**Six-wheeled bomb disposal robot**

**Who needs it**
- Police, border guard and army disposal teams, who must inspect, lift, carry or disarm suspect objects from a safe distance.
- Twelve robots a year.

**Handling**
- Lift 50 kg close in, and 30 kg at 2,200 mm ahead.
- Lift 15 kg at 2,200 mm to either side and behind, without moving the vehicle. Reach counts from the vertical axis about which the arm turns.
- Grip an object 3,000 mm above the ground.
- Take objects up to 300 mm wide, and turn them any number of times.
- Keep hold if power fails.

**Driving**
- At least 8 km/h on the flat.
- With 50 kg aboard, climb a 25 degree ramp for one minute, and stop and hold on it.
- Keep all six wheels on the ground when one rides over a 50 mm bump.
- Four hours of mixed work on a charge.

**Size and mass**
- Vehicle at most 1,000 mm wide and 1,500 mm long over its wheels.
- At most 360 kg.

**Environment and control**
- Outdoors in rain, mud and dust.
- Radio control, with views ahead, behind, of the gripper and of the whole scene.

**Must fit**
- Accessories with MIL-STD-1913 clamps and M12 plugs.
- A 22 mm emergency stop to IEC 60947-5-1, which stops all motion at any speed.

**Maker**
- Machining, sheet-metal, welding, printing and assembly shops, with regular suppliers of castings, forgings, mouldings, gears, heat treatment, coatings, electronics and drives.

The designer's answer:

**What the loads ask**

Three cases size the robot. The first is 30 kg on the ground 2,200 mm ahead. The shoulder sits 20 mm ahead of the slewing axis, so the load alone puts 30 × 9.81 × 2.18 = 642 N m on it. The arm's own weight, and the balancers described below, bring this to an estimated 1,750 N m.

The second is 15 kg abeam, where tipping rules and not strength. The third is the ramp. With 370 kg on 25 degrees and tyres of 185 mm radius, each wheel needs 370 × 9.81 × sin 25° × 0.185 / 6 = 47 N m.

**Six wheels on three pivots**

A rigid chassis would lift wheels on a 50 mm bump. Springs would keep them down, but the hull would lean. With 30 mm of sag, picking up 15 kg at 2,200 mm drops the gripper by about 50 mm.

So the rear four wheels sit in pairs on two rockers, and the front pair on an axle that rolls. All three swing 8 degrees each way. The worst bump, under a middle wheel, tilts its rocker 5.86 degrees and the hull 0.97 degrees the other way, which makes 6.8.

A driven pin locks the front axle for lifting, so that the tyres' middles, 360 mm out, become the side tipping lines. The rockers stay free. Astern the robot therefore stands on their pivots, only 195 mm behind the slewing axis.

Steered wheels lose on room. At 30 degrees a 370 × 160 mm tyre reaches 82 mm further inward, and the rocker is 14 mm away. The robot steers by skidding. Turning on the spot at a friction of 0.7 asks about 61 N m per wheel, and the drive peaks at 75.

**One motor for ten joints**

Wheels, turret, shoulder, elbow and wrist share one 48 V frameless motor of 1.39 N m and 2,900 rpm, with its own brake and encoder. The reducers differ, and the wheels have a longer shaft, a flanged shield and a second brake disc, but one housing design serves 120 drives a year.

On a wheel, 20:1 gives 145 rpm, or 10.1 km/h. At 15 A it gives about 53 N m for two minutes, watched by a thermistor. The twin-disc brake holds 4 × 20 = 80 N m.

**An arm that folds and still reaches 3 m**

The lower arm is 630 mm long and the forearm 1,150. Upright and drawn in, the grip point stands at 450 + 630 + 1,150 + 595 = 2,825 mm, which is too low. A forearm 500 mm longer would stick out when folded, and a third link would add a joint's mass far out. The forearm therefore telescopes by 500 mm, which gives 3,325 mm.

The shoulder swings 200 degrees and the elbow 220. A single ram loses its lever at dead centre before that, so both joints have rotary reducers. The shoulder's gives 1.39 × 1,800 × 0.72 = 1,800 N m. Three gas balancers of 1,200 N carry part of the arm. Low over the nose they pass centre and add up to 240 N m, which the 1,750 includes.

A single lower beam would carry the forearm 157 mm off its centreline and be twisted by it. Two beams make a fork, with the forearm between them. The left one is driven through a 42CrMo4 spool, whose 40 mm waist sees 16 × 2,300 / (π × 0.04³) = 183 MPa in torsion at peak. If that beam took the whole peak alone, its windowed waist, 75 mm deep, would bend at about 110 MPa through the screw holes.

The telescope's Tr14×3 screw has a lead angle of 4.4 degrees, and a brake on its motor holds it without power. It moves 12 mm/s, so full stroke takes 42 s.

**Jaws that hold and turn without end**

Parallel links open the jaws to 360 mm. A Tr16×2 screw drives a double rack and two finger gears. It gives each finger 70 N m, or 450 N at 155 mm, and should lock itself. A slip ring lets the jaws roll endlessly. The roll drive gives 38 N m and has a brake.

**Twelve a year: plate, bar and no tooling**

Moulds and dies would not pay at this number. The hull is laser-cut and folded 5052 sheet, welded. Its walls are flat, and the deck ledges are drilled after welding, so distortion does not move the holes.

Beams and rockers are routed from 6061 plate, with pockets open to one face or the other. Turret cheeks, shoulder mount, stay, horn and jaws are 7075. Motor and pivot housings are round, so that they can be turned. Rim halves are spun, which asks for one open profile without undercuts. Hoods, the elbow dome and the gear guard are printed in ASA. Gears are hobbed from alloy steel, and those of the gripper are hardened. The deck is 12 mm steel, because it seats the slewing ring.

Reducers, motors, brakes, slewing ring, balancers, cameras, radio, tyres and screws are bought.

**Battery, cables and the stop**

Four sealed 12 V, 36 Ah lead batteries give nominally 1,728 Wh, a mean of at most 432 W over four hours. Lithium would be lighter, but these 45 kg lie low in the hull and help against tipping. Each battery bay is vented.

Wheel cables pass through the hollow pivots. The arm's drive boards sit near their motors, so only supply, stop line, data bus and video cross the joints from turret to wrist. In the telescope the cable follows in a rolling loop. The stop button opens the contactor and takes the supply from every bridge and brake driver on the boards, so the brakes close at any speed. On the elbow's board it also drops a relay in the camera head's 12 V supply.

**Assembly and service**

The hull is welded and coated first. Then come pivots, rockers and axle with their drives, electronics tray and batteries. The deck goes on with slewing ring and turret, then left beam, forearm with the middle balancer, right beam, outer balancers, gripper and camera post. Covers and wheels come last.

The belly hatch opens on the hull's boards and plugs, and the main fuse is under the front lid. A motor slides out of its reducer by hand. A wheel comes off with three nuts, over its hub cap.

**Check against the brief**

- **50 kg close in:** to be tested for loads with a handle, missed for those without. The wrist is rated 280 N m, and a level gripper would need about 340, so it must hang at least 35 degrees below level. Friction alone would need 490 / (2 × 450) = 0.54, so such loads should be taken by a handle. For those without one, the jaws need tips that reach under the load. Fixed tips would strike a tall box before the pads grip its sides, so how they fold or come off has to be worked out; their way under a load that lies flat, and their hold, are to be tested.
- **30 kg at 2,200 mm ahead:** to be tested. The shoulder has only 3 % in hand.
- **15 kg at 2,200 mm abeam:** to be tested. The centre of mass is estimated 281 mm out of 360, and the controller stops 60 mm short of the line.
- **15 kg at 2,200 mm behind:** missed. It reaches 1,600 mm, the price of free rockers. Both rockers need a lock like the axle's: the robot then stands on its rear tyres, 195 + 245 = 440 mm behind the slewing axis, against about 281 mm for the centre of mass. At the axle lock's 180 mm from the pivot, batteries and electronics tray fill the hull, so the place of these locks has to be worked out, with their load and their outputs on the boards.
- **Grip height:** met, 3,325 mm.
- **Objects of 300 mm, endless turning:** met, 360 mm.
- **Hold without power:** to be tested. Brakes hold the wheels, turret, shoulder, elbow, telescope, wrist and jaw roll. The telescope's screw alone would lock only while friction stays above about 0.07, which grease and shaking can undo. So its motor has a spring-applied brake like the roll drive's, which holds 0.25 × 20 = 5 N m on the screw; without any friction, the drive's peak of 2,600 N would ask 2,600 × 0.003 / (2 × π) = 1.2 N m. The jaw motor has no room for a brake. Its screw has a 2 mm pitch, which locks above 2 × cos 15° / (π × 15) = 0.04, where 4 mm would need 0.09. That halves the jaws' speed, so their full travel takes 28 s, and their hold under shaking is to be tested.
- **Speed:** met, 10.1 km/h at rated motor speed.
- **Ramp:** holding met, 80 N m against 47. The minute's climb is to be tested, for pull and heating: the slope alone takes 47 of the 53 N m that the motors give for two minutes, and rolling resistance comes on top.
- **50 mm bump:** met, 6.8 of 8 degrees.
- **Four hours:** to be tested.
- **Size and mass:** met, 880 × 1,350 mm and 320 kg.
- **Rain, mud and dust:** to be tested.
- **Radio and views:** met on the vehicle, with a radio modem and four cameras. Missed at the operator's end: the console, with its modem, controls and screens, is still to be designed.
- **Accessories:** met, with a MIL-STD-1913 rail and M12 sockets.
- **Emergency stop:** to be tested. The 22 mm button stops every 48 V drive. The camera head's two small 12 V servos would keep their supply, so a relay held by the stop line cuts it, which also darkens the main camera. The gears of these 4 N m servos alone must then hold the camera: the tilt's against about 0.6 × 9.81 × 0.022 = 0.13 N m, and the pan's, with the forearm upright, against an estimated 1.2 N m, as the tilt servo and its housing also sit off the pan axis. That is left to test, and so is how the brakes stop the wheels and the loaded arm from full speed.

Three more limits remain. The belly clears the ground by only 90 mm. The screw heads on the lower arm's beams pass the turret cheeks with only 0.25 mm to spare, which tolerances and bending can use up. Those that pass there must become countersunk screws, whose 3.1 mm heads fit into the 4 mm covers. On a cross slope, the turret's 450 N m turns the stretched, loaded arm only up to about 16 degrees by estimate; beyond that the arm must be drawn in.

Release waits for the jaw tips, the rocker locks, the operator's console and the countersunk screws. The model has none of the four.

design.py (build123d, millimetres) builds the pieces and their assembly, and ends with product, the parts list, where each made piece names the folder of its shop programs. Its other words: bodies: what moves as one, the first standing still; joins: how the copies of a body hold; joints: a tree, each at 0 in the pose drawn; stops: copies that meet at the end of a range; loops: pins that close a linkage; couples: gears, screws, belts and cables; rolls: how it runs on the floor; order: each copy with the way it comes from, and how far; show: about six seconds of the product at work; along: threaded on before the wire is fixed; carries: the load of its use; yearly: how many are made in a year; spec: the ratings, loads, sizes and flows of such a product; drives: what moves each axis; tools: tool points with their payload; harnesses: wires and cables with their ends, holds and runs, cut to length; tolerances: datums, sizes and fits that matter, by piece. Part 1 of 7:

FILE: design.py
"""Six-wheeled bomb disposal robot: rocker chassis, turret, forked lower arm, telescopic forearm, wrist and gripper."""

import functools
import math
from contextlib import contextmanager

from build123d import *


UP, DOWN, FORE, AFT, LEFT, RIGHT = (0, 0, 1), (0, 0, -1), (1, 0, 0), (-1, 0, 0), (0, 1, 0), (0, -1, 0)

# Screws
PITCH = {3: 0.5, 4: 0.7, 5: 0.8, 6: 1, 8: 1.25, 10: 1.5}
CLEAR = {3: 3.4, 4: 4.5, 5: 5.5, 6: 6.6, 8: 9, 10: 11}
CAP_HEAD = {3: 5.5, 4: 7, 5: 8.5, 6: 10, 8: 13, 10: 16}
BUTTON_HEAD = {3: 5.7, 4: 7.6, 5: 9.5, 6: 10.5, 8: 14, 10: 17.5}
BEARINGS = {6900: (10, 22, 6), 6901: (12, 24, 6), 7000: (10, 26, 8), 6805: (25, 37, 7), 6005: (25, 47, 12), 6811: (55, 72, 9)}
SEATS = {number: round(outside - 0.02, 2) for number, (_, outside, _) in BEARINGS.items()}  # bores N7
JOURNAL_D, SLIDING_JOURNAL_D = 25.01, 24.98  # k6, and g6 where the bearing is already in its link

# Servo motor of the wheels, turret, shoulder, elbow and wrist; z = 0 is the reducer's input face
MOTOR_D, MOTOR_L, SHIELD_T, MOTOR_PILOT = 118, 36, 7, 60
MOTOR_BACK = -MOTOR_L - SHIELD_T
MOTOR_BOLTS = (106, 6, 30)  # bolt circles: diameter, count, first angle
STATOR_D, STATOR_BORE, STATOR_L, STATOR_Z = 85, 52, 25, -34
ROTOR_SEAT, ROTOR_L, ROTOR_Z = 40, 15, -29
D_END, D_FLAT, D_PLAY = 8, 3, 0.04  # shaft ends with one flat, and the play of those that slide in
BRAKE_D, BRAKE_L, BRAKE_BOLTS, SECOND_DISC = 56, 13, (48, 2, 90), 5  # a wheel's brake is longer by its second disc
FLOAT_SEAT, WAVE_T, WAVE_FITTED, WAVE_FREE = 22.02, 0.3, 1, 1.3  # the rear bearing slides in a G7 bore, against a wave washer
LEAD_R, LEAD_WAY, BRAKE_PLUG, CAP_WAY = 36, 10, 24, (46, 0, -15)
OUTPUT_PILOT = 40
SMALL_OUTPUT, LARGE_OUTPUT = (60, 6, 0), (88, 8, 22.5)
SMALL_DOWELS, LARGE_DOWELS, SMALL_DOWEL, LARGE_DOWEL = (60, 2, 90), (88, 4, 45), (8, 20), (12, 30)  # on the arm's flanges
SPRING_PINS = {8: (1.5, 1), 12: (2.5, 1.5)}  # ISO 8752, of the dowels' sizes: wall, and slit as the pin sits in its hole
CODE_RINGS = {"Turret": (70, 60.1, 0), "Shoulder": (120, 110.1, 180), "Elbow": (38, 28.6, 90), "Wrist": (70, 60.1, 215)}  # outside, bore, the sensor's angle
CODE_W, SENSOR_GAP, SENSOR_T, SENSOR_SCREWS, SENSOR_LEAD = 4, 0.6, 3.5, [(7, -10), (7, 10)], (7, 0)
REDUCERS = {  # case diameter, length; flange diameter, stand-out; case bolts, size; flange bolts, size; ratio
    "Wheel": (118, 38, 84, 4, None, 0, SMALL_OUTPUT, 8, 20),
    "Turret": (118, 50, 84, 4, (106, 6, 0), 6, SMALL_OUTPUT, 8, 120),
    "Wrist": (118, 50, 84, 14, (106, 6, 0), 6, SMALL_OUTPUT, 8, 480),
    "Elbow": (189, 52, 110, 6, (164, 16, 0), 8, LARGE_OUTPUT, 10, 1500),
    "Shoulder": (194, 76, 110, 17, (164, 8, 22.5), 10, LARGE_OUTPUT, 10, 1800),
}
GEARMOTOR_D, GEARMOTOR_BRAKE, GEARMOTOR_BOLTS = 42, 20, (35, 4, 45)
TWO_STAGE, THREE_STAGE = (92, 22, 15), (106, 24, 18)  # gearmotors: length of gear and motor, pilot, hollow output
HEAVY_END, HEAVY_FLATS = 12, 9  # the three-stage outputs take shaft ends with two flats
BOARD_L, BOARD_W, BOARD_T, STANDOFF_H = 146, 60, 1.6, 6
BOARD_HOLES = [(-63, -25), (63, -25), (-63, 2), (63, 2)]
DRIVE_SOCKETS = (-50, -25, 0.4, 27.9, 50.3, 66.1)  # motor A, motor B, bus in, bus out, two for 12 V units
WHEEL_BOARD_EDGE = BOARD_W / 2 + 10  # a wheel board is wider on its sockets' side
WHEEL_SOCKETS = (-64.8, -1.5, 22, -46.8, -19.8, 66.1, 52)  # signals A and B, bus, phases A and B, a 12 V unit, brake chopper
POWER_L, POWER_W, POWER_SOCKETS = 136, 76, [(-40, -1), (-40, 1), (40, -1), (40, 1)]
CONVERTER_SOCKET, CHARGE_SOCKET, LOOP_SOCKETS, POWER_STUDS = 10, 12, -12, [(61, y) for y in (-18, 0, 18)]
POWER_HOLES, FUSE_PEG = [(x, y) for x in (-63, 63) for y in (-33, 33)], (2.4, 12.25)

# Wheels
TYRE_D, TYRE_W, WHEEL_PITCH, HALF_TRACK, TREAD_ROWS = 370, 160, 490, 360, 24
AXLE_Z = TYRE_D / 2
RIM_T, HUB_D, HUB_T, STUDS = 3, 80, 8, (106, 3, 90)
HUB_FLANGE, RIM_RING_T, STUD_L = 130, 6, 32
RIM_SCREWS = (STUDS[0], 3, 30)  # from the inner side, into the ring: a wheel stays whole when it is taken off
TYRE_BEAD, BEAD_SQUEEZE = 200.4, 2  # tight on the 202.4 seat of an ETRTO code 8 rim, and squeezed by each flange
RIM = [(40.25, 3), (70, 3), (75, 24), (84, 30), (87, 42), (98.2, 48), (98.2, 66), (109, 66)]
DRIVE_FACE, DRIVE_FLANGE, DRIVE_PILOT, DRIVE_BOLTS = 266, 156, 120, (140, 6, 30)
WHEEL_MOTOR_Y = DRIVE_FACE - MOTOR_BACK - 2

# Suspension
SWING = 8
ROCKER_X, ROCKER_Z, ROCKER_T, ROCKER_TOP = -WHEEL_PITCH / 2, 160, 28, 48
ROCKER_RISE = AXLE_Z - ROCKER_Z
ROCKER_DIP, PIVOT_FACE = 14, 88  # the rear latch's lever swings out through the dip
ROCKER = [(325, -55, 80), (325, 105, 80), (205, 105, 60), (145, ROCKER_TOP, 40), (92, ROCKER_TOP, 10), (74, ROCKER_DIP, 8)]
ROCKER_CHANNEL = [(22, -18, 20), (55, -32, 30), (88, -32, 30), (160, 6, 30), (200, 6), (200, 40), (150, 40, 30), (85, 0, 20), (36, 0, 15), (16, 8)]
ROCKER_COVER_SCREWS = [(105, 36), (62, -44), (210, 86), (210, -36), (315, 25)]
PIVOT_D, PIVOT_BORE, BUSH_D, PIVOT_BODY, PIVOT_OUT = 40, 24, 46, 60, 23
PIVOT_BOLTS, PIVOT_PILOT = (82, 4, 45), 44
PIVOT_SEAL, PIVOT_O_RING, O_RING_Z, NIPPLE_Z = (55, 66, 5.5), (35, 2.5), -55, -28
PIVOT_JOURNAL = PIVOT_D - 0.14  # c8, with room for the nickel and for the bushes, which close as they are pressed in
GREASE_FLAT = (-13, 14.7, 0.6)  # along the journal, under the outer bush only: start, end, depth
PIVOT_SCREWS = [(x, y) for x in (-19, 19) for y in (-33, 33)]
AXLE_BOX, AXLE_WALL, AXLE_FLANGE_T = 100, 5, 15
AXLE_COVER_SCREWS = [(x, y) for x in (-52, 52) for y in (-30, 30)]
STOP_POST_D, STOP_FOOT, BUFFER_D, BUFFER_L, LOCK_Y, LOCK_STROKE = 22, 18, 30, 30, 180, 8
STOP_STUD, STOP_SPIGOT, STOP_ARM, STOP_SCREWS = 16, 20, (44, 120, 15), [(0, -28), (0, -52), (0, -106)]
SECTOR_T, SECTOR_SLOTS, SECTOR_SLOT, SECTOR_SCREWS = 10, 7, 4, [(LOCK_Y + x, y) for x in (-14, 14) for y in (-38, 38)]

# Hull
HULL_Y, HULL_T, HULL_Z, HULL_BEND = 215, 6, 95, 9
HULL_CHAMFER = 0.5  # round the outside of the tub's two ends
FLOOR_Z, INNER_Y = HULL_Z + HULL_T, HULL_Y - HULL_T
TAIL_X, NOSE_X, NOSE_T = -450, 417, 10
DECK_REAR, DECK_FRONT, DECK_Z, DECK_T = -200, 199, 288, 12
DECK_SCREWS = [(x, y) for x in (-180, -130, 30, 100, 170) for y in (-197, 197)]
DECK_GUTTER, CROSS_LEDGE_W, CORD_D, CORD_GROOVE = 2.5, 20, 3, (4, 2)  # the deck squeezes its sponge cord by a third
DECK_SEAL = (DECK_REAR + 6.5, DECK_FRONT - 6.5, 205)
REAR_LEDGE_SCREWS, FRONT_LEDGE_SCREWS = [(DECK_REAR + 13.5, y) for y in (-150, 150)], [(DECK_FRONT - 13.5, y) for y in (-150, -50, 50, 150)]
FRONT_EDGE, FRONT_SLOPE, FRONT_LID_L = 353, 10, 222
REAR_EDGE, REAR_SLOPE, REAR_LID_L = 327, 3, 250
LID_T, TROUGH = 2, (142, 120, 22)
SEAL_T, SEAL_FREE, SEAL_W = 3, 4.5, 6  # the lids squeeze the foam by a third, 27 to 40 % over the hull's tolerance
FRONT_SEAL, REAR_SEAL = (DECK_FRONT + HULL_T / 2, NOSE_X - NOSE_T / 2), (TAIL_X + HULL_T / 2, DECK_REAR - HULL_T / 2)
FRONT_WAY, REAR_WAY = (30, 116, 232, 12), (135, 116, 250, 25)  # through the bulkheads: half width, bottom, top, radius
HATCH, HATCH_T, ISOLATOR_AT = (452, 400), 5, (-256, 252)
# Each battery bay has 10 cm2 of inlet in its end wall and of outlet at its highest point; EN 62485-2 asks 9.7 for the whole pack
VENT, INLETS, FRONT_OUTLETS, REAR_OUTLETS = (46, 16), *([(-y, z), (y, z)] for y, z in ((100, AXLE_Z), (176, FRONT_EDGE - 14), (176, REAR_EDGE - 14)))
HATCH_SCREWS = [(x, y) for x in (-140, 0, 140) for y in (-191, 191)] + [(x, y) for x in (-216, 216) for y in (-90, 90)]
ISOLATOR_SCREWS, ISOLATOR_STUDS = [(-17, 0), (17, 0)], [(11, 22, -22), (-11, 22, -22)]
LATCH_FRONT, LATCH_REAR, LATCH_SCREWS = 113, 106, [(0, -74), (0, -96)]
HANDLE_FEET, GUARD_SCREWS, STOP_AT = [(35, 40), (165, 40)], [(197, -175), (197, 175)], (40, 176)
TAIL_GUARD_W, TAIL_GUARD_T = 22, 2
TAIL_GUARD_SCREWS = [(REAR_LID_L - TAIL_GUARD_W + 7, y) for _, y in GUARD_SCREWS]
REAR_HANDLE_FEET, HANDLE_D, HANDLE_H, HANDLE_BEND = [(x + 40, y) for x, y in HANDLE_FEET], 12, 38, 18
FENDER_Y, FENDER_Z, FENDER_T = HALF_TRACK - TYRE_W / 2 - 5, 390, 3  # the middle tyre rises past its edge
FENDER_REAR, FENDER_FRONT, APRON_SLOPE = -172, 118, 50
FENDER_SCREWS = [(x, 274) for x in (-170, -90, 90, 170)]
APRON_SCREWS = [(x, y) for x in (25, 80) for y in (-252, 252)]
BATTERY, BATTERY_Y, BATTERY_GAP, FRAME_T, FRAME_FLOOR = (130, 196, 169), 109, 5, 10, 5  # BCI group U1
BATTERY_Z, BATTERY_PAD, BATTERY_PAD_AT = FLOOR_Z + FRAME_FLOOR, (36, 80, 3), (30, 150)
CLAMP_Z, CLAMP_T = BATTERY_Z + BATTERY[2] + BATTERY_PAD[2] - 0.5, 3  # the pads are squeezed by 0.5
CLAMP_SCREWS, CHARGE_AT = [(y, CLAMP_Z + 20) for y in (-170, 170)], (-184, 274)
FRONT_EYE_Z, REAR_EYE_Z, EYE_SCREWS = 268, 200, [(-62, 0), (62, 0)]  # driving cameras
CHOPPER, CHOPPER_Z, CHOPPER_SCREWS, FUSE_AT = (240, 50, 30), 140, [(-112, 0), (112, 0)], (-70, 262)
TRAY_L, TRAY_W, TRAY_T, TRAY_Z, TRAY_RAIL = 384, 356, 5, 160, (50, 10)  # the tray faces down, so its y runs to the right
TRAY_SCREWS, TRAY_WAY, TRAY_WAY_X = [(x, y) for x in (-178, 178) for y in (-168, 168)], (24, 52, 84, 10), 80
HULL_BOARDS = [(-100, -145, 0), (-100, 145, 180), (50, -145, 0), (50, 145, 180)]  # x, y, turn
TRAY_TIES = [(-112, 48), (-142, 62), (-160, -48), (-184, -62), (92, -64), (58, -50)]
LINK_TIES, RETURN_TIES = [(-130, 20), (100, 76)], [(-130, 70), (100, 96)]  # on the tray's back
POWER_AT, CONTACTOR_AT, COMPUTER_AT, CONVERTER_AT = (-25, 0), (155, -70), (-155, 0), (158, 118)
UNIT_SCREWS, FUSE_SCREWS = [(0, -32), (0, 32)], [(0, -16), (0, 16)]
TERMINALS, CONTACTOR_STUDS, FUSE_STUDS = [(35, -65), (35, 65)], [(-13, 0, 36), (13, 0, 36)], [(-17, 0, 16), (17, 0, 16)]

# Turret
TURRET_X, RING_Z, RING_H, BASE_T = -50, DECK_Z + DECK_T, 40, 12
BASE_TOP = RING_Z + RING_H + BASE_T
SLEW_MODULE, RING_TEETH, PINION_TEETH = 2.5, 112, 20
PINION_X = TURRET_X + SLEW_MODULE * (RING_TEETH + PINION_TEETH) / 2
PINION_BORE, PINION_KEY, PINION_KEY_AT = 25, (8, 7, 25), (8.5, 0, 26)  # two keys, 136 MPa on their flanks at the peak
PINION_KEYWAYS = (31.6, 8.06)  # over both, and their width 8 D10, DIN 6885
INNER_BOLTS, OUTER_BOLTS, SLIP_BOLTS = (180, 8, 22.5), (244, 8, 0), (52, 2, 90)
INNER_DOWELS, OUTER_DOWELS, RING_DOWEL, DOWEL_PROUD = (180, 2, 0), (244, 2, 67.5), (10, 20), 9
DOWEL_SEAT, DOWEL_SLOT = RING_DOWEL[0] + 0.03, (13, RING_DOWEL[0] + 0.05, 9.5)  # slip fits; the slot's length, width and depth
SLEEVE_SPIGOT, BUSH_Z, SLIP_LEAD_Z = 20, 26, 16
GEAR_GUARD_D, GEAR_GUARD_H, GEAR_GUARD_SCREWS = 297, 39, [(142, -64), (142, 64)]
TURRET_BASE = [(190, 45, 60), (135, 137, 10), (95, 137, 10), (70, 179, 10), (-70, 179, 10), (-160, 118, 30), (-190, 45, 60)]
SHOULDER_X, SHOULDER_Z = -30, 450
SHOULDER_AHEAD, SHOULDER_UP = SHOULDER_X - TURRET_X, SHOULDER_Z - BASE_TOP
MOUNT_Y, MOUNT_T, MOUNT_FEET = 31, 15, (-72, -50, 50, 72)
CHEEK_W, CHEEK_T, CHEEK_FEET, FOOT_SCREWS = 179, 12, (-56, -20, 16), (-18, 18)
CHEEK = [(-68, -SHOULDER_UP), (28, -SHOULDER_UP), (36, -42, 12), (110, -28, 80), (178, -8, 35), (186, 68, 24), (136, 68, 22),
         (134, 4, 20), (85, -4, 40), (35, 46, 40), (-62, 46, 12)]
CAP_D, CAP_BOLTS = 58, (44, 3, 90)
STAY_Y, STAY_T, STAY_FEET = 59, 12, (47, 65, 83, 101)
HOOD_X, HOOD_Y, HOOD, HOOD_SCREWS = -118, -14, (78, 168, 165), [(0, -94), (0, 94)]  # the middle balancer lies down on its left
MOUNT_SCREWS = [(SHOULDER_AHEAD + x, MOUNT_Y + MOUNT_T / 2) for x in MOUNT_FEET]
STAY_SCREWS = [(SHOULDER_AHEAD + x, STAY_Y + STAY_T / 2) for x in STAY_FEET]
BRACKET_X, BRACKET_T, BRACKET_FEET = -150, 4, [(-128, HOOD_Y + y) for y in (-50, 50)]
TURRET_BOARD, TURRET_WAY = (HOOD_Y, 122), (-103, -84, -7, 7)  # the board hangs high in the hood, its sockets downward
ENTRY_X, ENTRY_Y, ENTRY_W = HOOD_X + HOOD[0] / 2 - 1.5, (-72, -44, 52), 16  # cable entries of the hood: lower arm, shoulder motor, its sensor

# Lower arm; u runs from shoulder to elbow, w across toward the right side
LOWER_ARM, LOWER_ANGLE = 630, 150
BEAM_W, BEAM_T, BEAM_COVER_T = 142, 30, 4
BEAM = [(-62, -62, 62), (-62, 62, 62), (30, 62, 60), (95, 26, 60), (260, 27), (340, 31), (480, 31, 100), (525, 22, 100), (585, 3, 11),
        (610, 38, 34), (668, 38, 36), (668, -14, 40), (631, -72, 60), (598, -123, 20), (562, -123, 20), (511, -63, 40), (410, -54, 150),
        (344, -43, 150), (236, -51), (98, -56), (30, -62, 100)]
BEAM_SCREWS = [(112, -42), (153, -42), (190, -41), (230, -40), (266, -38), (306, -35), (342, -33), (378, -37), (408, -42), (444, -45),
               (478, -47), (516, -48), (553, -52), (585, -56), (617, -59), (640, -40), (580, -10), (553, 0), (517, 11), (478, 18),
               (374, 19), (341, 19), (303, 18), (268, 16), (229, 15), (190, 15), (150, 15), (111, 15)]
INNER_COVER = [(98, 25), (260, 27), (340, 31), (488, 30), (488, -60), (410, -54, 150), (344, -43, 150), (236, -51), (98, -56)]
BEAM_WINDOW = [(106, -32, 10), (106, 5, 10), (480, 6, 10), (480, -36, 10), (344, -24, 100)]
HORN_T, HORN_BOLTS = 20, [(506, -18), (535, -24), (566, -30), (555, -76), (603, -78)]
HORN_DOWELS, HORN_DOWEL_D, HORN_DOWEL_L = [(521, -37), (LOWER_ARM, -27)], 12, 45
TIE_AT, REST_SCREWS = (435, 17), (395, 460)
STUB_SCREWS, STUB_TURN = [(x, y) for x in (-11, 11) for y in (-19, 19)], 25
BALANCER_W, BALANCER_FOOT, BALANCER_EYE = 228, (160, 44), (580, -102)
MIDDLE_W, MIDDLE_FOOT, MIDDLE_EYE = -104, (156, 29), (546, -215)
BALANCER_BOX, BALANCER_L, BALANCER_ROD, EYE_BORE, EYE_W = 62, 380, 398, 18, 20
BALANCER_FLOOR, BALANCER_STROKE = 24, 330
SPOOL_START, SPOOL_END = MOUNT_Y + REDUCERS["Shoulder"][3], BEAM_W + 6
SPOOL_BOLTS, SPOOL_DOWELS = (88, 8, 0), (88, 4, 22.5)
SPOOL_WAIST, SPOOL_FILLET, SPOOL_FLANGE_T = 40, 5, 12
INNER_SCREWS = [p for p in BEAM_SCREWS if p[0] < 488]
FOOT_REACH, EYE_REACH = (BALANCER_W - EYE_W / 2 - w for w in (CHEEK_W + CHEEK_T, BEAM_W + BEAM_T + BEAM_COVER_T))
MIDDLE_REACH, STAY_REACH = BEAM_W - HORN_T + MIDDLE_W - EYE_W / 2, -MIDDLE_W - EYE_W / 2 - STAY_Y - STAY_T

# Forearm; u runs from the elbow, v up from it
FOREARM, FOREARM_ANGLE, TUBE_V, STROKE = 1150, 27, 30, 500
SHELL_W, SHELL_END, SHELL_TOP = 64, 364, 116
SHELL_ROOM = [(240, -27, 11), (240, 110, 11), (34, 110, 11), (20, 93, 11), (-8, 93, 11), (-61, 48, 24), (-61, -61, 61), (22, -61, 54), (70, -27, 36)]
SHELL_SCREWS = [(254, 88), (254, -21), (345, 98), (329, -21), (12, 104)]
TAIL_AT, TAIL_SLOPE = (8, SHELL_TOP), 40
ELBOW_BOARD, ELBOW_WINDOW, ELBOW_COVER_SCREWS = (150, 74), (80, 228, 60, 106), [(74, 86), (234, 86)]
DOME_U, DOME_D, DOME_H, DOME_WAY, DOME_SCREWS = 112, 72, 22, 36, [(0, -41), (0, 41)]
TUBE, TUBE_WALL, TUBE_R, TUBE_START, TUBE_END = 80, 4, 8, 240, 1060
ROOT, ROOT_END, ROOT_GRIP = 79.2, SHELL_END + 3, 0.04  # the tube's root is milled square, h6, and the shells grip it before they meet
WIPER_T, WIPER_PLATE_T, WIPER_GRIP = 2, 3, 1.2
PLUG_L, PLUG_SCREW, BELL_L, BELL_BOLTS, TUBE_WAY = 35, 258, 16, (52, 4, 0), 26
PAD_START, PAD_L, PAD_SCREWS = 1010, 50, [(-13, 0), (13, 0)]
SLIDE_SCREWS, PAD_FLOORS, CORE_WALL = [(-80, 0), (-46, 0), *PAD_SCREWS], (2.3, 6), 5
CONDUIT_D, LONG_CONDUIT, SHORT_CONDUIT = 12, (295, 1010), (850, 1050)
NUT_U, SCREW_D, SCREW_LEAD, JOURNAL_L = 520, 14, 3, 2 * BEARINGS[7000][2]
COLLAR_START, CORE_START, CORE_END, CORE_W, CORE_H = SHELL_END + 2 * WIPER_T + WIPER_PLATE_T, 440, 1080, 130, 100
COLLAR = [(-65, -63, 6), (65, -63, 6), (65, 78, 6), (-65, 78, 6)]
WIPER_SCREWS = [(x, y) for x in (-40, 40) for y in (-55, 66)]
PLATE_W, PLATE_T = CORE_W / 2, 8
SLEEVE = [(400, -33), (535, -36, 60), (596, -59, 200), (660, -71, 300), (735, -74, 100), (776, -73, 16), (784, -52, 10), (822, -37, 100),
          (864, -25, 60), (942, -48, 6), (946, -72, 15), (978, -72, 12), (984, -66, 3), (1012, -68, 14), (1016, -44, 6), (1075, -34, 100),
          (FOREARM + 64, -34, 64), (FOREARM + 64, 94, 64), (899, 94), (531, 81, 100), (426, 104, 40), (400, 104)]
SLEEVE_SCREWS = [(538, -8), (658, -8), (724, 57), (728, 15)]
COLLAR_SCREWS = [(u, v) for u in (410, 430) for v in (-23, 92)]
BULKHEAD_SCREWS = [(1074, 62), (1074, 22)]
LUGS, BREATHER_AT, PANEL_AT, PANEL_SCREWS = [(759, -57), (962, -56), (997, -52)], (789, 11), (480, 28), [(-26, 26), (26, -26)]
LUG_D, DIMPLES = 15, [(718, -52), (736, -55)]
RAIL_U, RAIL_SCREWS = 632, [(-30, 0), (30, 0)]
RAIL_SECTION = [(8, 0), (8, 16), (10.6, 19), (7.8, 22), (-7.8, 22), (-10.6, 19), (-8, 16), (-8, 0)]
BELLY = [(415, -35), (535, -35), (596, -54), (660, -68), (766, -68), (782, -47), (840, -22), (880, -22)]
BELLY_SCREWS, BELLY_REAR_SCREWS, WRIST_BOARD = [(865, -46), (865, 36)], [(425, -36), (425, 36)], (690, -30)
BELLY_HEADS = [(u, BELLY[end][1], w) for end, points in ((-1, BELLY_SCREWS), (0, BELLY_REAR_SCREWS)) for u, w in points]
RADIO_SCREWS, RADIO_WAY, HEAD_WAY = [(0, -45), (0, 45)], (-5, -20), (222, 46)
PAD_U = PAD_START + PAD_L / 2
BULKHEAD_T = 12
COVER_W, EDGE_SEAL = PLATE_W - 2.5, 3  # the side plates squeeze the covers' edge seals by 0.5
LINER, LINER_W, LINER_L, LINER_PIN, SWITCH_AT = 92, 67, 60, 15, 388
SHIM_T, PAD_PLAY = 0.8, 0.1  # each shim is chosen from sheet of 0.3 to 1.5, to give this play on the tubes as extruded
LIMIT_MAGNETS = (SWITCH_AT + 2, SWITCH_AT + STROKE - 2)  # in the tube's top; the switch trips about 6 before each stop
CHAIN_WAY, SWITCH_WAY = (750, 832, 41, 58), (462, -50)
NOSE_COVER_SCREWS = [(1064, -48), (1064, 48)]

# Camera post and head
POST_U, POST, POST_FOOT, POST_WAY, POST_TOP = 330, (40, 30, 3), -10, 268, 300
POST_W, POST_RIB = SHELL_W + POST[1] / 2, (18, 130, 5)
POST_SCREWS = [(POST_U + u, v) for u in (-26, 26) for v in (0, 80)]
SERVO_D, SERVO_L, SERVO_OUT, SERVO_BOLTS, HORN_SCREWS = 72, 24, 12, (64, 4, 45), (44, 2, 90)
PAN_V, PAN_H, PAN_FLOOR, PAN_LID_T = 315, 40, 5, 5
PAN_BOX = [(-62, -71, 8), (62, -71, 8), (62, 43, 8), (-62, 43, 8)]
PAN_SCREWS, YOKE_FEET = [(-55, 36), (55, 36), (-55, -64), (55, -24)], (-18, 30)
TILT_AT, TILT_ANGLE, YOKE_W, YOKE_T = (402, 406), -57, 114, 32
YOKE = [(297, 360), (305, 400, 10), (408, 460, 14), (449, 440, 20), (449, 378, 20), (422, 360)]
YOKE_SCREWS = [(306, 376), (315, 396), (348, 416), (409, 450), (438, 432), (443, 406), (436, 380), (384, 366), (354, 369)]
YOKE_Y, YOKE_WAY = POST_W - YOKE_W - YOKE_T / 2, 5
MAIN_EYE = (-37, 50, -12, 50, 62)  # the main camera about its tilt axis: back, front, bottom, top, width

# Gripper; s runs from the wrist, t up from the roll axis
WRIST_ANGLE, ROLL_ANGLE = -83, 20
HAND_W, HAND_T, HAND_REAR, HAND_FRONT, HAND_LOW, HAND_HIGH = 79, 15, 112, 288, -42, 52
HAND = [(HAND_FRONT, -44), (HAND_FRONT, 60), (225, 57, 60), (50, 82, 11), (42, 117, 10), (-3, 116, 20), (-50, 74, 80), (-90, 20, 45),
        (-76, -50, 50), (20, -69, 150), (136, -65, 300), (218, -53)]
HAND_SCREWS = [(118, 22), (118, -30), (282, 38), (282, -28)]
SPARE_SCREWS = [(192, 36), (192, -42)]  # they shut the threads for accessories
HAND_COVER_SCREWS = [(s, w) for s in (118, 282) for w in (-50, 50)]
HAND_BOARD, HAND_PANEL = (200, -10), (245, 4)
ROLL_MODULE, ROLL_TEETH, ROLL_PINION, ROLL_GEAR_S, ROLL_PLATE_S, ROLL_MOTOR_S = 1.5, 48, 18, 222, 198, 209
ROLL_KEY, ROLL_KEY_AT = (6, 6, 20), (7.5, 0, ROLL_GEAR_S + 11.5)  # 148 MPa on its flank at the peak
ROLL_KEYWAY = (6.06, 13.8)  # 6 D10 and its reach from the axis, DIN 6885
PINION_BEARINGS, SUPPORT_T = (ROLL_GEAR_S - 8, ROLL_GEAR_S + 14), 10  # one on each side of the teeth
ROLL_CENTRES, ROLL_GEAR_BORE = ROLL_MODULE * (ROLL_TEETH + ROLL_PINION) / 2, 22
ROLL_BOLTS, BARREL_BOLTS, CAPSULE_BOLTS = (86, 4, 45), (81, 6, 0), (32, 2, 90)
BARREL_D, BARREL_FLANGE, BARREL_START, BARREL_END, BLOCK_T = 70, 92, 306, 392, 12
ROLL_PILOT, BARREL_PILOT, SPINDLE_BORE, BARREL_WAY = 76, 55, 50, BARREL_START + 16
CHEEK_CHANNEL = [(-9, -9, 9), (40, -9, 20), (95, 28, 10), (150, 28, 9), (150, 46, 9), (89, 46, 20), (34, 9, 10), (-9, 9, 9)]
CHANNEL_COVER, CHANNEL_COVER_T = [(22, -13, 3), (41, -13, 24), (97, 25.5, 6), (126, 25.5, 3), (126, 50, 3), (88, 50, 24), (33, 13, 6), (22, 13, 3)], 1
FINGER_S, FINGER_W, FINGER_L, FINGER_SHUT, FINGER_OPEN = 441, 40, 155, -11, 76
OUTER_PIVOT, LINK_T, WHEEL_T, PALM_GAP, PALM_T, PIN_D = (-19, 31), 5, 18, 29, 6, 8
FINGER_MODULE, FINGER_TEETH, FINGER_BACKLASH, RACK_TEETH = 2, 20, 0.12, 6
FINGER_R, RACK_PITCH = FINGER_MODULE * FINGER_TEETH / 2, math.pi * FINGER_MODULE
RACK_L, RACK_TRAVEL = RACK_TEETH * RACK_PITCH, FINGER_R * math.radians(FINGER_OPEN - FINGER_SHUT)
RACK_FRONT = FINGER_S + FINGER_R * math.radians(FINGER_SHUT) + RACK_PITCH
JAW_SCREW_D, JAW_LEAD, JAW_NUT_D = 16, 2, 22
BUSH_FLANGE, SCREW_PLAY = 2, (0.3, 0.1)  # the jaw screw's end play, behind and ahead
LINK_DOWELS, LINK_POSTS, NOSE_S = [(-11, 0), (11, 0)], [(62, 0), (110, 0)], FINGER_S + 42
PALM_SCREWS = [(BARREL_END + 6, -15), (BARREL_END + 6, 15), (NOSE_S + 6, -12), (NOSE_S + 6, 12)]
TOOL_SCREWS = [(414, 0), (452, 0)]
HAND_EYE, HAND_EYE_TILT, HAND_EYE_SCREWS, BRACKET_SCREWS = (127, 135), -13, [(-35, -15), (35, -15)], [(90, 55), (170, 45)]
BAR_S, BAR_T, BAR_D, BAR_L, BAR_POSTS, LINE_EYE_S = 236, 96, 10, 178, (0, 32), 348
BAR_SCREWS = [(BAR_S + s, w) for s in BAR_POSTS for w in (-14, 14)]
FINDER_H, LAMP_S, LAMP_SCREWS = 58, 414, [(434, 0), (464, 0)]
ROLL_PLATE_SCREWS = [(ROLL_PLATE_S + 5, t) for t in (-21, 21)]
SUPPORT_SCREWS = [(PINION_BEARINGS[1] + SUPPORT_T / 2, t) for t in (-14, 14)]
KNOB_W, EYE_WAY = 39, (146, 10)
ROLL_REAR = HAND_FRONT - 44
BLOCK_SCREWS = [(-28, 0), (28, 0)]
JAW_FACE = -FINGER_W - FINGER_L * math.sin(math.radians(FINGER_SHUT)) + 0.1
JAW_L, JAW_PAD, JAW_PADS = 58, (23, 17, 2), (5, 46)  # rubber pads
PALM_GRIP, JAW_GRIP = PALM_GAP + 2 * PALM_T, WHEEL_T + 2 * LINK_T
CLIP_ROOM = 0.6  # between a finger pin's stack and its groove: each of the two plates may be 0.23 over


# ---------------------------------------------------------------- sketches and features


def turn(point, angle):
    c, s = math.cos(math.radians(angle)), math.sin(math.radians(angle))
    return point[0] * c - point[1] * s, point[0] * s + point[1] * c


def moved(points, to, angle=0):
    return [(x + to[0], y + to[1]) for x, y in (turn(p, angle) for p in points)]


def circle_of(bolts, centre=(0, 0)):
    d, count, first = bolts
    return moved([turn((d / 2, 0), first + 360 * k / count) for k in range(count)], centre)


def level(points, z):
    return [(p[0], p[1], z) for p in points]


def facing(point, out, across=None):
    return Location(Plane(origin=point, x_dir=across, z_dir=out))


def height(z):
    return Plane.XY.offset(z)


def mirrored(points, axis):
    """One half of an outline and its mirror image; axis 0 turns x round, 1 turns y round."""
    return points + [tuple(-v if k == axis else v for k, v in enumerate(p)) for p in reversed(points)]


def outline(points, plane=Plane.XY, chamfers=False):
    """A closed outline. A third number is the corner's radius, or its chamfer."""
    corners = []
    for before, p, after in zip(points[-1:] + points[:-1], points, points[1:] + points[:1]):
        here, size = Vector(p[:2]), p[2] if len(p) > 2 else 0
        a, b = (Vector(before[:2]) - here).normalized(), (Vector(after[:2]) - here).normalized()
        half = math.radians(a.get_angle(b)) / 2
        back = size if chamfers else size / math.tan(half)
        crest = here + (a + b).normalized() * (size / math.sin(half) - size) if size and not chamfers else None
        corners.append((here + a * back, crest, here + b * back))
    with BuildSketch(plane) as sketch:
        with BuildLine():
            for (start, crest, end), following in zip(corners, corners[1:] + corners[:1]):
                if crest is not None:
                    ThreePointArc(start, crest, end)
                elif (end - start).length > 1e-6:
                    Line(start, end)
                if (following[0] - end).length > 1e-6:
                    Line(end, following[0])
        make_face()
    return sketch.sketch


def lathe(points):
    """The half section of a round piece: (diameter, z) or (diameter, z, chamfer)."""
    return outline([(p[0] / 2, *p[1:]) for p in points], Plane.XZ, chamfers=True)


def strip(points, thickness, radius, plane=Plane.XY):
    """The section of bent sheet, which lies to the left of the points; radius is inside each bend."""
    path = [Vector(p) for p in points]
    ways = [(b - a).normalized() for a, b in zip(path, path[1:])]
    near, far = [], []
    for p, a, b in zip(path, ways[:1] + ways, ways + ways[-1:]):
        bend = a.cross(b).Z
        q = p + Vector(-a.Y - b.Y, a.X + b.X) * (thickness / (1 + a.dot(b)))
        radii = (0, 0) if abs(bend) < 1e-9 else (radius + thickness, radius) if bend > 0 else (radius, radius + thickness)
        near.append((p.X, p.Y, radii[0]))
        far.append((q.X, q.Y, radii[1]))
    return outline(near + far[::-1], plane)


def oblong(x0, x1, y0, y1, radius=0, plane=Plane.XY):
    return outline([(x0, y0, radius), (x1, y0, radius), (x1, y1, radius), (x0, y1, radius)], plane)


def centred(width, depth, radius=0, z=0):
    return oblong(-width / 2, width / 2, -depth / 2, depth / 2, radius, height(z))


def teeth(module, count, backlash, z=0, phase=0):
    """Involute teeth of 20 degrees; one points along +x, turned by phase."""
    pitch = module * count / 2
    base, root, tip = pitch * math.cos(math.radians(20)), pitch - 1.25 * module, pitch + module

    def involute(r):
        angle = math.acos(min(base / r, 1))
        return math.tan(angle) - angle

    def flank(r, k, side):
        half = (math.pi * module / 2 - backlash) / (2 * pitch) + involute(pitch) - involute(r)
        return turn((r, 0), phase + 360 * k / count + side * math.degrees(half))

    foot, edges = max(base, root), []
    for k in range(count):
        for side in (-1, 1):
            edges.append(Edge.make_three_point_arc(*(flank(r, k, side) for r in (foot, (foot + tip) / 2, tip))))
            if foot > root:
                edges.append(Edge.make_line(flank(root, k, side), flank(foot, k, side)))
        edges += [Edge.make_line(flank(tip, k, -1), flank(tip, k, 1)), Edge.make_line(flank(root, k, 1), flank(root, k + 1, -1))]
    with BuildSketch(height(z)) as sketch:
        make_face(edges)
    return sketch.sketch


def d_hole(z, play=0):
    with BuildSketch(height(z)) as sketch:
        Circle((D_END + play) / 2)
        with Locations((D_FLAT + play / 2, 0)):
            Rectangle(D_END, D_END, align=(Align.MIN, Align.CENTER), mode=Mode.SUBTRACT)
    return sketch.sketch


def two_flats(z, length, play=0):
    for side in (-1, 1):
        extrude(oblong(side * (HEAVY_FLATS - play) / 2, side * HEAVY_END, -HEAVY_END, HEAVY_END, plane=height(z)), length, UP, mode=Mode.SUBTRACT)


def hexagon(flats, z=0):
    with BuildSketch(height(z)) as sketch:
        RegularPolygon(flats / 2, 6, major_radius=False)
    return sketch.sketch


def bosses(points, d, length, out=UP):
    with Locations(*(facing(p, out) for p in points)):
        Cylinder(d / 2, length, align=(Align.CENTER, Align.CENTER, Align.MIN))


def holes(points, d, depth, out=UP):
    """Holes whose mouths lie at the points and open toward out."""
    with Locations(*(facing(p, out) for p in points)):
        Cylinder(d / 2, depth, align=(Align.CENTER, Align.CENTER, Align.MAX), mode=Mode.SUBTRACT)


def tapped(points, size, depth, out=UP):
    """Blind threads, drilled three pitches deeper."""
    holes(points, size, depth, out)
    holes(points, round(size - PITCH[size] + 0.01, 1), depth + 3 * PITCH[size], out)


def counterbored(points, size, depth, out=UP, head=None):
    holes(points, CLEAR[size], depth, out)
    holes(points, CAP_HEAD[size] + 1, head or size + 0.5, out)


def countersunk(points, size, depth, out=UP):
    holes(points, CLEAR[size], depth, out)
    with Locations(*(facing(p, out) for p in points)):
        Cone(size / 2, 1.12 * size, 0.62 * size, align=(Align.CENTER, Align.CENTER, Align.MAX), mode=Mode.SUBTRACT)


# ---------------------------------------------------------------- frames of the links

ORIGIN = Location()
SIDE = Rot(90, 0, 0)  # x forward, y up, z toward the right side
ALONG = Rot(0, 90, 0)  # z along a link
ON_TOP = Rot(-90, 0, 0)  # z up from a link
OVER = Rot(180, 0, 0)
FRONT_LID = Pos(DECK_FRONT, 0, FRONT_EDGE) * Rot(0, FRONT_SLOPE, 0)
REAR_LID = Pos(DECK_REAR, 0, REAR_EDGE) * Rot(0, 0, 180) * Rot(0, REAR_SLOPE, 0)
LATCHES = [lid * Pos(x, 0, 0) * Rot(0, 0, a) * SIDE * Pos(0, 0, HULL_Y) for lid, x in ((FRONT_LID, LATCH_FRONT), (REAR_LID, LATCH_REAR)) for a in (0, 180)]
ROCKER_BUFFERS = moved(mirrored([turn((110, ROCKER_TOP + BUFFER_D / 2), SWING)], 0), (ROCKER_X, ROCKER_Z))
AXLE_BUFFERS = moved(mirrored([turn((150, (AXLE_BOX + BUFFER_D) / 2), SWING)], 0), (0, AXLE_Z))
APRON = Pos(FENDER_FRONT, 0, FENDER_Z) * Rot(0, APRON_SLOPE, 0)
TURRET = Pos(TURRET_X, 0, BASE_TOP)
SHOULDER = Pos(SHOULDER_X, 0, SHOULDER_Z) * SIDE
LOWER = SHOULDER * Rot(0, 0, LOWER_ANGLE)
ELBOW = LOWER * Pos(LOWER_ARM, 0, 0) * Rot(0, 0, FOREARM_ANGLE - LOWER_ANGLE)
TAIL = Pos(*TAIL_AT, 0) * Rot(0, 0, TAIL_SLOPE) * Pos(-48, 0, 0) * ON_TOP
WRIST = ELBOW * Pos(FOREARM, TUBE_V, 0) * Rot(0, 0, WRIST_ANGLE)
PALM = WRIST * Rot(ROLL_ANGLE, 0, 0) * ON_TOP
PAN = ELBOW * Pos(POST_U, PAN_V, POST_W) * ON_TOP
TILT = ELBOW * Pos(*TILT_AT, 0) * Rot(0, 0, TILT_ANGLE)


def spot(frame, *point):
    return [round(v, 4) for v in (frame * Pos(*point)).position]


def way(frame, direction):
    return [round(v, 6) for v in (frame * Pos(*direction)).position - frame.position]


# ---------------------------------------------------------------- standard parts


@functools.cache
def make_screw(kind, size, length):
    tip = [(0, -length), (size, -length, min(0.12 * size, 0.6))]
    with BuildPart() as screw:
        if kind == "Cap":
            top = size
            revolve(lathe([*tip, (size, 0), (CAP_HEAD[size], 0), (CAP_HEAD[size], top, 0.1 * size), (0, top)]), Axis.Z)
        elif kind == "Button":
            top, head = 0.55 * size, BUTTON_HEAD[size]
            revolve(lathe([*tip, (size, 0), (head, 0), (head, 0.15 * top), (0.85 * head, 0.55 * top), (0.5 * head, top), (0, top)]), Axis.Z)
        else:
            top = 0
            revolve(lathe([*tip, (size, -0.62 * size), (2.24 * size, 0), (0, 0)]), Axis.Z)
        extrude(hexagon((0.8 if kind == "Cap" else 0.62) * size, top), -0.35 * size, mode=Mode.SUBTRACT)
    return screw.part


@functools.cache
def make_nut(size, flats, thickness):
    with BuildPart() as nut:
        extrude(hexagon(flats), thickness)
        Hole(size / 2)
    return nut.part


@functools.cache
def make_ring(outside, bore, length, start=0):
    """Pins, studs, magnets and other plain round parts."""
    with BuildPart() as ring:
        bosses([(0, 0, start)], outside, length)
        if bore:
            Hole(bore / 2)
    return ring.part


@functools.cache
def make_spring_pin(d, length):
    """Its slit closes to take up the offset between two holes. At peak torque a pin bears 13 kN of its 52 at the shoulder, and 8 of its 21 at the wrist."""
    wall, slit = SPRING_PINS[d]
    bore = d - 2 * wall
    with BuildPart() as pin:
        revolve(lathe([(bore, 0), (d, 0, 1), (d, length, 1), (bore, length)]), Axis.Z)
        extrude(oblong(0, d, -slit / 2, slit / 2), length, mode=Mode.SUBTRACT)
    return pin.part


@functools.cache
def make_bearing_ring(number, outer):
    bore, outside, width = BEARINGS[number]
    seat, race = outside if outer else bore, bore + 0.32 * (outside - bore) + 0.6 * outer
    with BuildPart() as ring:
        balls = [(race, 0.65 * width), (race - 0.3 * width, width / 2), (race, 0.35 * width)]
        revolve(lathe([(seat, 0, 0.3), (seat, width, 0.3), (race, width), *balls, (race, 0)]), Axis.Z)
    return ring.part


@functools.cache
def make_wave_washer():
    with BuildPart() as washer:
        extrude(strip(mirrored([(-12, 0), (-8, 0), (-2, WAVE_FREE - WAVE_T)], 0), WAVE_T, 10, Plane.XZ), 12, both=True)
        Cylinder(10.8, 4 * WAVE_FREE, mode=Mode.INTERSECT)
        Hole(8.75)
    return washer.part


@functools.cache
def make_locknut(thread, outside, width):
    with BuildPart() as nut:
        revolve(lathe([(thread, 0), (outside, 0, 1), (outside, width, 1), (thread, width)]), Axis.Z)
        with PolarLocations(outside / 2, 4):
            Box(4, 5, 3 * width, mode=Mode.SUBTRACT)
    return nut.part


@functools.cache
def make_key(width, high, length, square_end=False):
    """DIN 6885 A, or AB with its upper end square, lying along z."""
    r, end = width / 2, 0 if square_end else width / 2
    with BuildPart() as key:
        extrude(outline(mirrored([(r, -length / 2, r), (r, length / 2, end)], 0), Plane.YZ), high, FORE)
    return key.part


@functools.cache
def make_standoff():
    with BuildPart() as standoff:
        extrude(hexagon(5), STANDOFF_H)
        bosses([(0, 0, 0)], 3, 4, DOWN)
        holes([(0, 0, STANDOFF_H)], 3, 5.2)
    return standoff.part


@functools.cache
def make_tie_mount():
    with BuildPart() as mount:
        extrude(centred(12, 12), 1)
        extrude(centred(9, 4), 4)
        extrude(centred(5, 4, z=1), 1.6, mode=Mode.SUBTRACT)
    return mount.part


@functools.cache
def make_grommet():
    with BuildPart() as grommet:
        revolve(lathe([(7, 2), (16, 2, 1), (16, 0), (12.4, 0), (12.4, -3), (7, -3)]), Axis.Z)
    return grommet.part


@functools.cache
def make_lead_grommet():
    with BuildPart() as bush:
        revolve(lathe([(8.6, -1), (12, -1, 0.4), (12, 0), (LEAD_WAY + 0.3, 0), (LEAD_WAY + 0.3, 8.5, 0.4), (8.6, 8.5)]), Axis.Z)
    return bush.part


def make_cable_boot():
    """Gathers a motor's three leads, and closes on them."""
    with BuildPart() as boot:
        revolve(lathe([(12, -3), (14.4, -3), (14.4, 0), (18, 0), (18, 2), (14, 4), (14, 14), (7.4, 22), (7.4, 26), (4.8, 26), (4.8, 22), (12, 13)]), Axis.Z)
    return boot.part


def make_cable_seal():
    with BuildPart() as seal:
        revolve(lathe([(3, 2), (11, 2, 1), (11, 0), (7.7, 0), (7.7, -4, 0.5), (5.4, -4), (3, -1)]), Axis.Z)
    return seal.part


@functools.cache
def make_o_ring(bore, cord):
    with BuildPart() as ring:
        Torus((bore + cord) / 2, cord / 2)
    return ring.part


@functools.cache
def make_grease_nipple():
    with BuildPart() as nipple:
        extrude(centred(9, 9), 11)
        bosses([(0, 0, 0)], 6, 5.5, DOWN)
        bosses([(0, 0, 7)], 5, 10, (1, 0, 1))
        bosses([(6, 0, 13)], 6.5, 4, (1, 0, 1))
    return nipple.part


# ---------------------------------------------------------------- servo motor, reducers and boards


@functools.cache
def make_motor_housing():
    with BuildPart() as housing:
        revolve(lathe([(18, 2), (MOTOR_PILOT - 0.04, 2, 0.5), (MOTOR_PILOT - 0.04, 0), (MOTOR_D, 0, 0.5), (MOTOR_D, -MOTOR_L, 0.5),
                       (STATOR_D + 0.06, -MOTOR_L, 0.5), (STATOR_D + 0.06, STATOR_Z + STATOR_L), (78, STATOR_Z + STATOR_L), (78, -7),
                       (SEATS[6900], -7, 0.3), (SEATS[6900], -1), (18, -1)]), Axis.Z)
        holes(level(circle_of(MOTOR_BOLTS), 0), CLEAR[6], MOTOR_L)
    return housing.part


@functools.cache
def make_end_shield(flanged=False):
    """Carries the rear bearing and the brake; on a wheel it is also the drive's flange."""
    rim = [(MOTOR_D, -MOTOR_L, 0.5), (MOTOR_D, MOTOR_BACK, 0.5)]
    if flanged:
        rim = [(DRIVE_FLANGE, -MOTOR_L, 0.5), (DRIVE_FLANGE, MOTOR_BACK + 2, 0.5), (DRIVE_PILOT - 0.1, MOTOR_BACK + 2), (DRIVE_PILOT - 0.1, MOTOR_BACK, 0.5)]
    with BuildPart() as shield:
        revolve(lathe([(FLOAT_SEAT, -34.5, 0.3), (STATOR_D, -34.5, 0.4), (STATOR_D, -MOTOR_L), *rim, (17, MOTOR_BACK), (17, -40.5 - WAVE_FITTED),
                       (FLOAT_SEAT, -40.5 - WAVE_FITTED)]), Axis.Z)
        holes(level(circle_of(MOTOR_BOLTS), -MOTOR_L), CLEAR[6], SHIELD_T)
        holes(level(circle_of(BRAKE_BOLTS), MOTOR_BACK), 3, 9, DOWN)
        holes([(LEAD_R, 0, MOTOR_BACK)], LEAD_WAY, 9, DOWN)
        if flanged:
            holes(level(circle_of(DRIVE_BOLTS), -MOTOR_L), CLEAR[6], SHIELD_T)
    return shield.part


def make_wheel_shield():
    return make_end_shield(True)


def make_motor_cap():
    with BuildPart() as cap:
        revolve(lathe([(86, 0), (MOTOR_D, 0), (MOTOR_D, -5, 0.5), (92, -5), (92, -25, 2), (0, -25), (0, -22.5), (86, -22.5)]), Axis.Z)
        holes(level(circle_of(MOTOR_BOLTS), 0), CLEAR[6], 5)
        holes([CAP_WAY], 14, 6, FORE)
    return cap.part

@functools.cache
def make_rotor_shaft(longer=0):
    """Its greased front end slides into the reducer's input and drives by its flat, so the motor goes on and comes off by hand."""
    seat, stub, end = ROTOR_SEAT - 0.06, D_END - D_PLAY, -54 - longer
    with BuildPart() as shaft:
        revolve(lathe([(0, 14), (stub, 14, 0.5), (stub, 0), (10.01, 0, 0.3), (10.01, -7), (13, -7), (13, -11), (44, -11, 0.5),
                       (44, ROTOR_Z + ROTOR_L), (seat, ROTOR_Z + ROTOR_L), (seat, ROTOR_Z, 0.5), (13, ROTOR_Z), (13, -34.5), (10.01, -34.5),
                       (10.01, -44, 0.3), (stub, -44), (stub, end, 0.5), (0, end)]), Axis.Z)
        extrude(oblong(D_FLAT - D_PLAY / 2, 6, -6, 6, plane=height(2)), 12, mode=Mode.SUBTRACT)
        extrude(oblong(D_FLAT, 6, -6, 6, plane=height(-45)), end + 45, mode=Mode.SUBTRACT)
    return shaft.part


@functools.cache
def make_wheel_rotor_shaft():
    return make_rotor_shaft(SECOND_DISC)


@functools.cache
def make_stator():
    with BuildPart() as stator:
        revolve(lathe([(STATOR_BORE, 0, 2), (STATOR_D, 0, 1), (STATOR_D, STATOR_L, 0.5), (STATOR_BORE, STATOR_L, 2)]), Axis.Z)
    return stator.part


@functools.cache
def make_brake(longer=0):
    length = BRAKE_L + longer
    with BuildPart() as brake:
        revolve(lathe([(16, 0), (BRAKE_D, 0), (BRAKE_D, -length), (16, -length)]), Axis.Z)
        holes([(0, 0, -1.7 - z) for z in {0, longer}], 41, 3.6)
        extrude(oblong(15, BRAKE_PLUG, 17, 23, plane=height(-6)), -6)
        extrude(oblong(BRAKE_PLUG - 3, BRAKE_PLUG, 18, 22, plane=height(-6.8)), -4.4, mode=Mode.SUBTRACT)
        holes(level(circle_of(BRAKE_BOLTS), 0), CLEAR[3], length)
    return brake.part


@functools.cache
def make_brake_disc(longer=0):
    with BuildPart() as disc:
        bosses([(0, 0, -2)], 15, 8 + longer, DOWN)
        bosses([(0, 0, -2 - z) for z in {0, longer}], 40, 3, DOWN)
        extrude(d_hole(0), -BRAKE_L - longer, mode=Mode.SUBTRACT)
    return disc.part


@functools.cache
def make_encoder():
    with BuildPart() as encoder:
        revolve(lathe([(10, 0), (BRAKE_D, 0), (BRAKE_D, -1.5), (36, -1.5), (36, -6), (0, -6), (0, -2), (10, -2)]), Axis.Z)
        extrude(oblong(12, 18, -3.5, 3.5, plane=height(-1.5)), -5.3)
        extrude(oblong(15, 18, -2.6, 2.6, plane=height(-1.8)), -4.4, mode=Mode.SUBTRACT)
        holes(level(circle_of(BRAKE_BOLTS), 0), CLEAR[3], 1.5)
    return encoder.part


@functools.cache
def make_joint_sensor():
    """Reads the rim of a code ring with its face at x = 0."""
    with BuildPart() as sensor:
        extrude(oblong(0, 14, -14, 14, 2), SENSOR_T)
        holes(level(SENSOR_SCREWS, SENSOR_T), CLEAR[3], SENSOR_T)
    return sensor.part


def sensor_points(joint, points, centre=(0, 0)):
    outside, _, angle = CODE_RINGS[joint]
    return moved(moved(points, (outside / 2 + SENSOR_GAP, 0)), centre, angle)


def sensor_seat(joint, z, depth, centre=(0, 0)):
    """Two threads, and between them the hole for the lead, which the sensor covers."""
    holes(level(sensor_points(joint, SENSOR_SCREWS, centre), z), 3, depth)
    holes(level(sensor_points(joint, [SENSOR_LEAD], centre), z), 5.5, depth)


@functools.cache
def make_reducer_case(joint):
    d, length, flange, _, bolts, size, *_ = REDUCERS[joint]
    with BuildPart() as case:
        revolve(lathe([(16.2, 2.5), (MOTOR_PILOT, 2.5), (MOTOR_PILOT, 0), (d, 0, 0.5), (d, length, 1), (flange + 0.2, length), (flange + 0.2, length - 6),
                       (flange + 8.2, length - 6), (flange + 8.2, 16), (20.2, 16), (20.2, 5.9), (16.2, 5.9)]), Axis.Z)
        holes(level(circle_of(MOTOR_BOLTS), 0), 6, 14, DOWN)
        if joint == "Elbow":
            counterbored(level(circle_of(bolts), length), size, length, head=9)
        elif bolts:
            holes(level(circle_of(bolts), length), size, 18)
    return case.part


@functools.cache
def make_reducer_output(joint):
    _, length, flange, out, _, _, bolts, size, _ = REDUCERS[joint]
    face = length + out
    with BuildPart() as output:
        revolve(lathe([(0, 22), (20.2, 22), (20.2, 16.1), (flange + 8, 16.1), (flange + 8, length - 6.1), (flange, length - 6.1), (flange, face, 0.5),
                       (OUTPUT_PILOT, face), (OUTPUT_PILOT, face - 3), (0, face - 3)]), Axis.Z)
        holes(level(circle_of(bolts), face), size, 20)
        if joint in ("Shoulder", "Elbow", "Wrist"):
            dowels, (d, long) = (SMALL_DOWELS, SMALL_DOWEL) if joint == "Wrist" else (LARGE_DOWELS, LARGE_DOWEL)
            holes(level(circle_of(dowels), face), d, long - 8)
    return output.part


@functools.cache
def make_reducer_input():
    """It is captive in the reducer, between the case and the flange."""
    with BuildPart() as sun:
        revolve(lathe([(0, 3), (16, 3), (16, 6), (20, 6), (20, 21.9), (0, 21.9)]), Axis.Z)
        extrude(d_hole(3), 12, mode=Mode.SUBTRACT)
    return sun.part


@functools.cache
def make_gearmotor(length, pilot, output, braked=False):
    with BuildPart() as motor:
        revolve(lathe([(0, -length), (GEARMOTOR_D, -length, 2), (GEARMOTOR_D, 0), (pilot - 0.05, 0), (pilot - 0.05, 2),
                       (output + 0.1, 2), (output + 0.1, -10), (output + 4, -10), (output + 4, -16), (0, -16)]), Axis.Z)
        holes(level(circle_of(GEARMOTOR_BOLTS), 0), 4, 10)
        if braked:
            bosses([(0, 0, -length)], 38, GEARMOTOR_BRAKE, DOWN)
    return motor.part


@functools.cache
def make_gearmotor_output(heavy=False):
    d = (THREE_STAGE if heavy else TWO_STAGE)[2]
    with BuildPart() as output:
        revolve(lathe([(0, -15.9), (d + 3.8, -15.9), (d + 3.8, -10.1), (d, -10.1), (d, 3), (0, 3)]), Axis.Z)
        if heavy:
            with BuildSketch(height(3)):
                Circle(HEAVY_END / 2)
                Rectangle(HEAVY_FLATS, d, mode=Mode.INTERSECT)
            extrude(amount=-15, mode=Mode.SUBTRACT)
        else:
            extrude(d_hole(3), -15, mode=Mode.SUBTRACT)
    return output.part


def peg_holes(x, columns, edge, heavy=False):
    """A heavy socket is a Mini-Fit, with a peg at each end; a Micro-Fit has one peg up to three columns, and then two."""
    span, back = (2.1 * (columns - 1), 6.6) if heavy else (2.36 * (columns > 3), 4.6)
    holes([(x + at, edge - math.copysign(back, edge), BOARD_T) for at in {-span, span}], 3, BOARD_T)


@functools.cache
def make_drive_board():
    with BuildPart() as board:
        extrude(centred(BOARD_L, BOARD_W), BOARD_T)
        holes(level(BOARD_HOLES, BOARD_T), 3.2, BOARD_T)
        for x, columns in zip(DRIVE_SOCKETS, (5, 5, 6, 6, 4, 3)):
            peg_holes(x, columns, BOARD_W / 2, heavy=columns > 4)
    return board.part
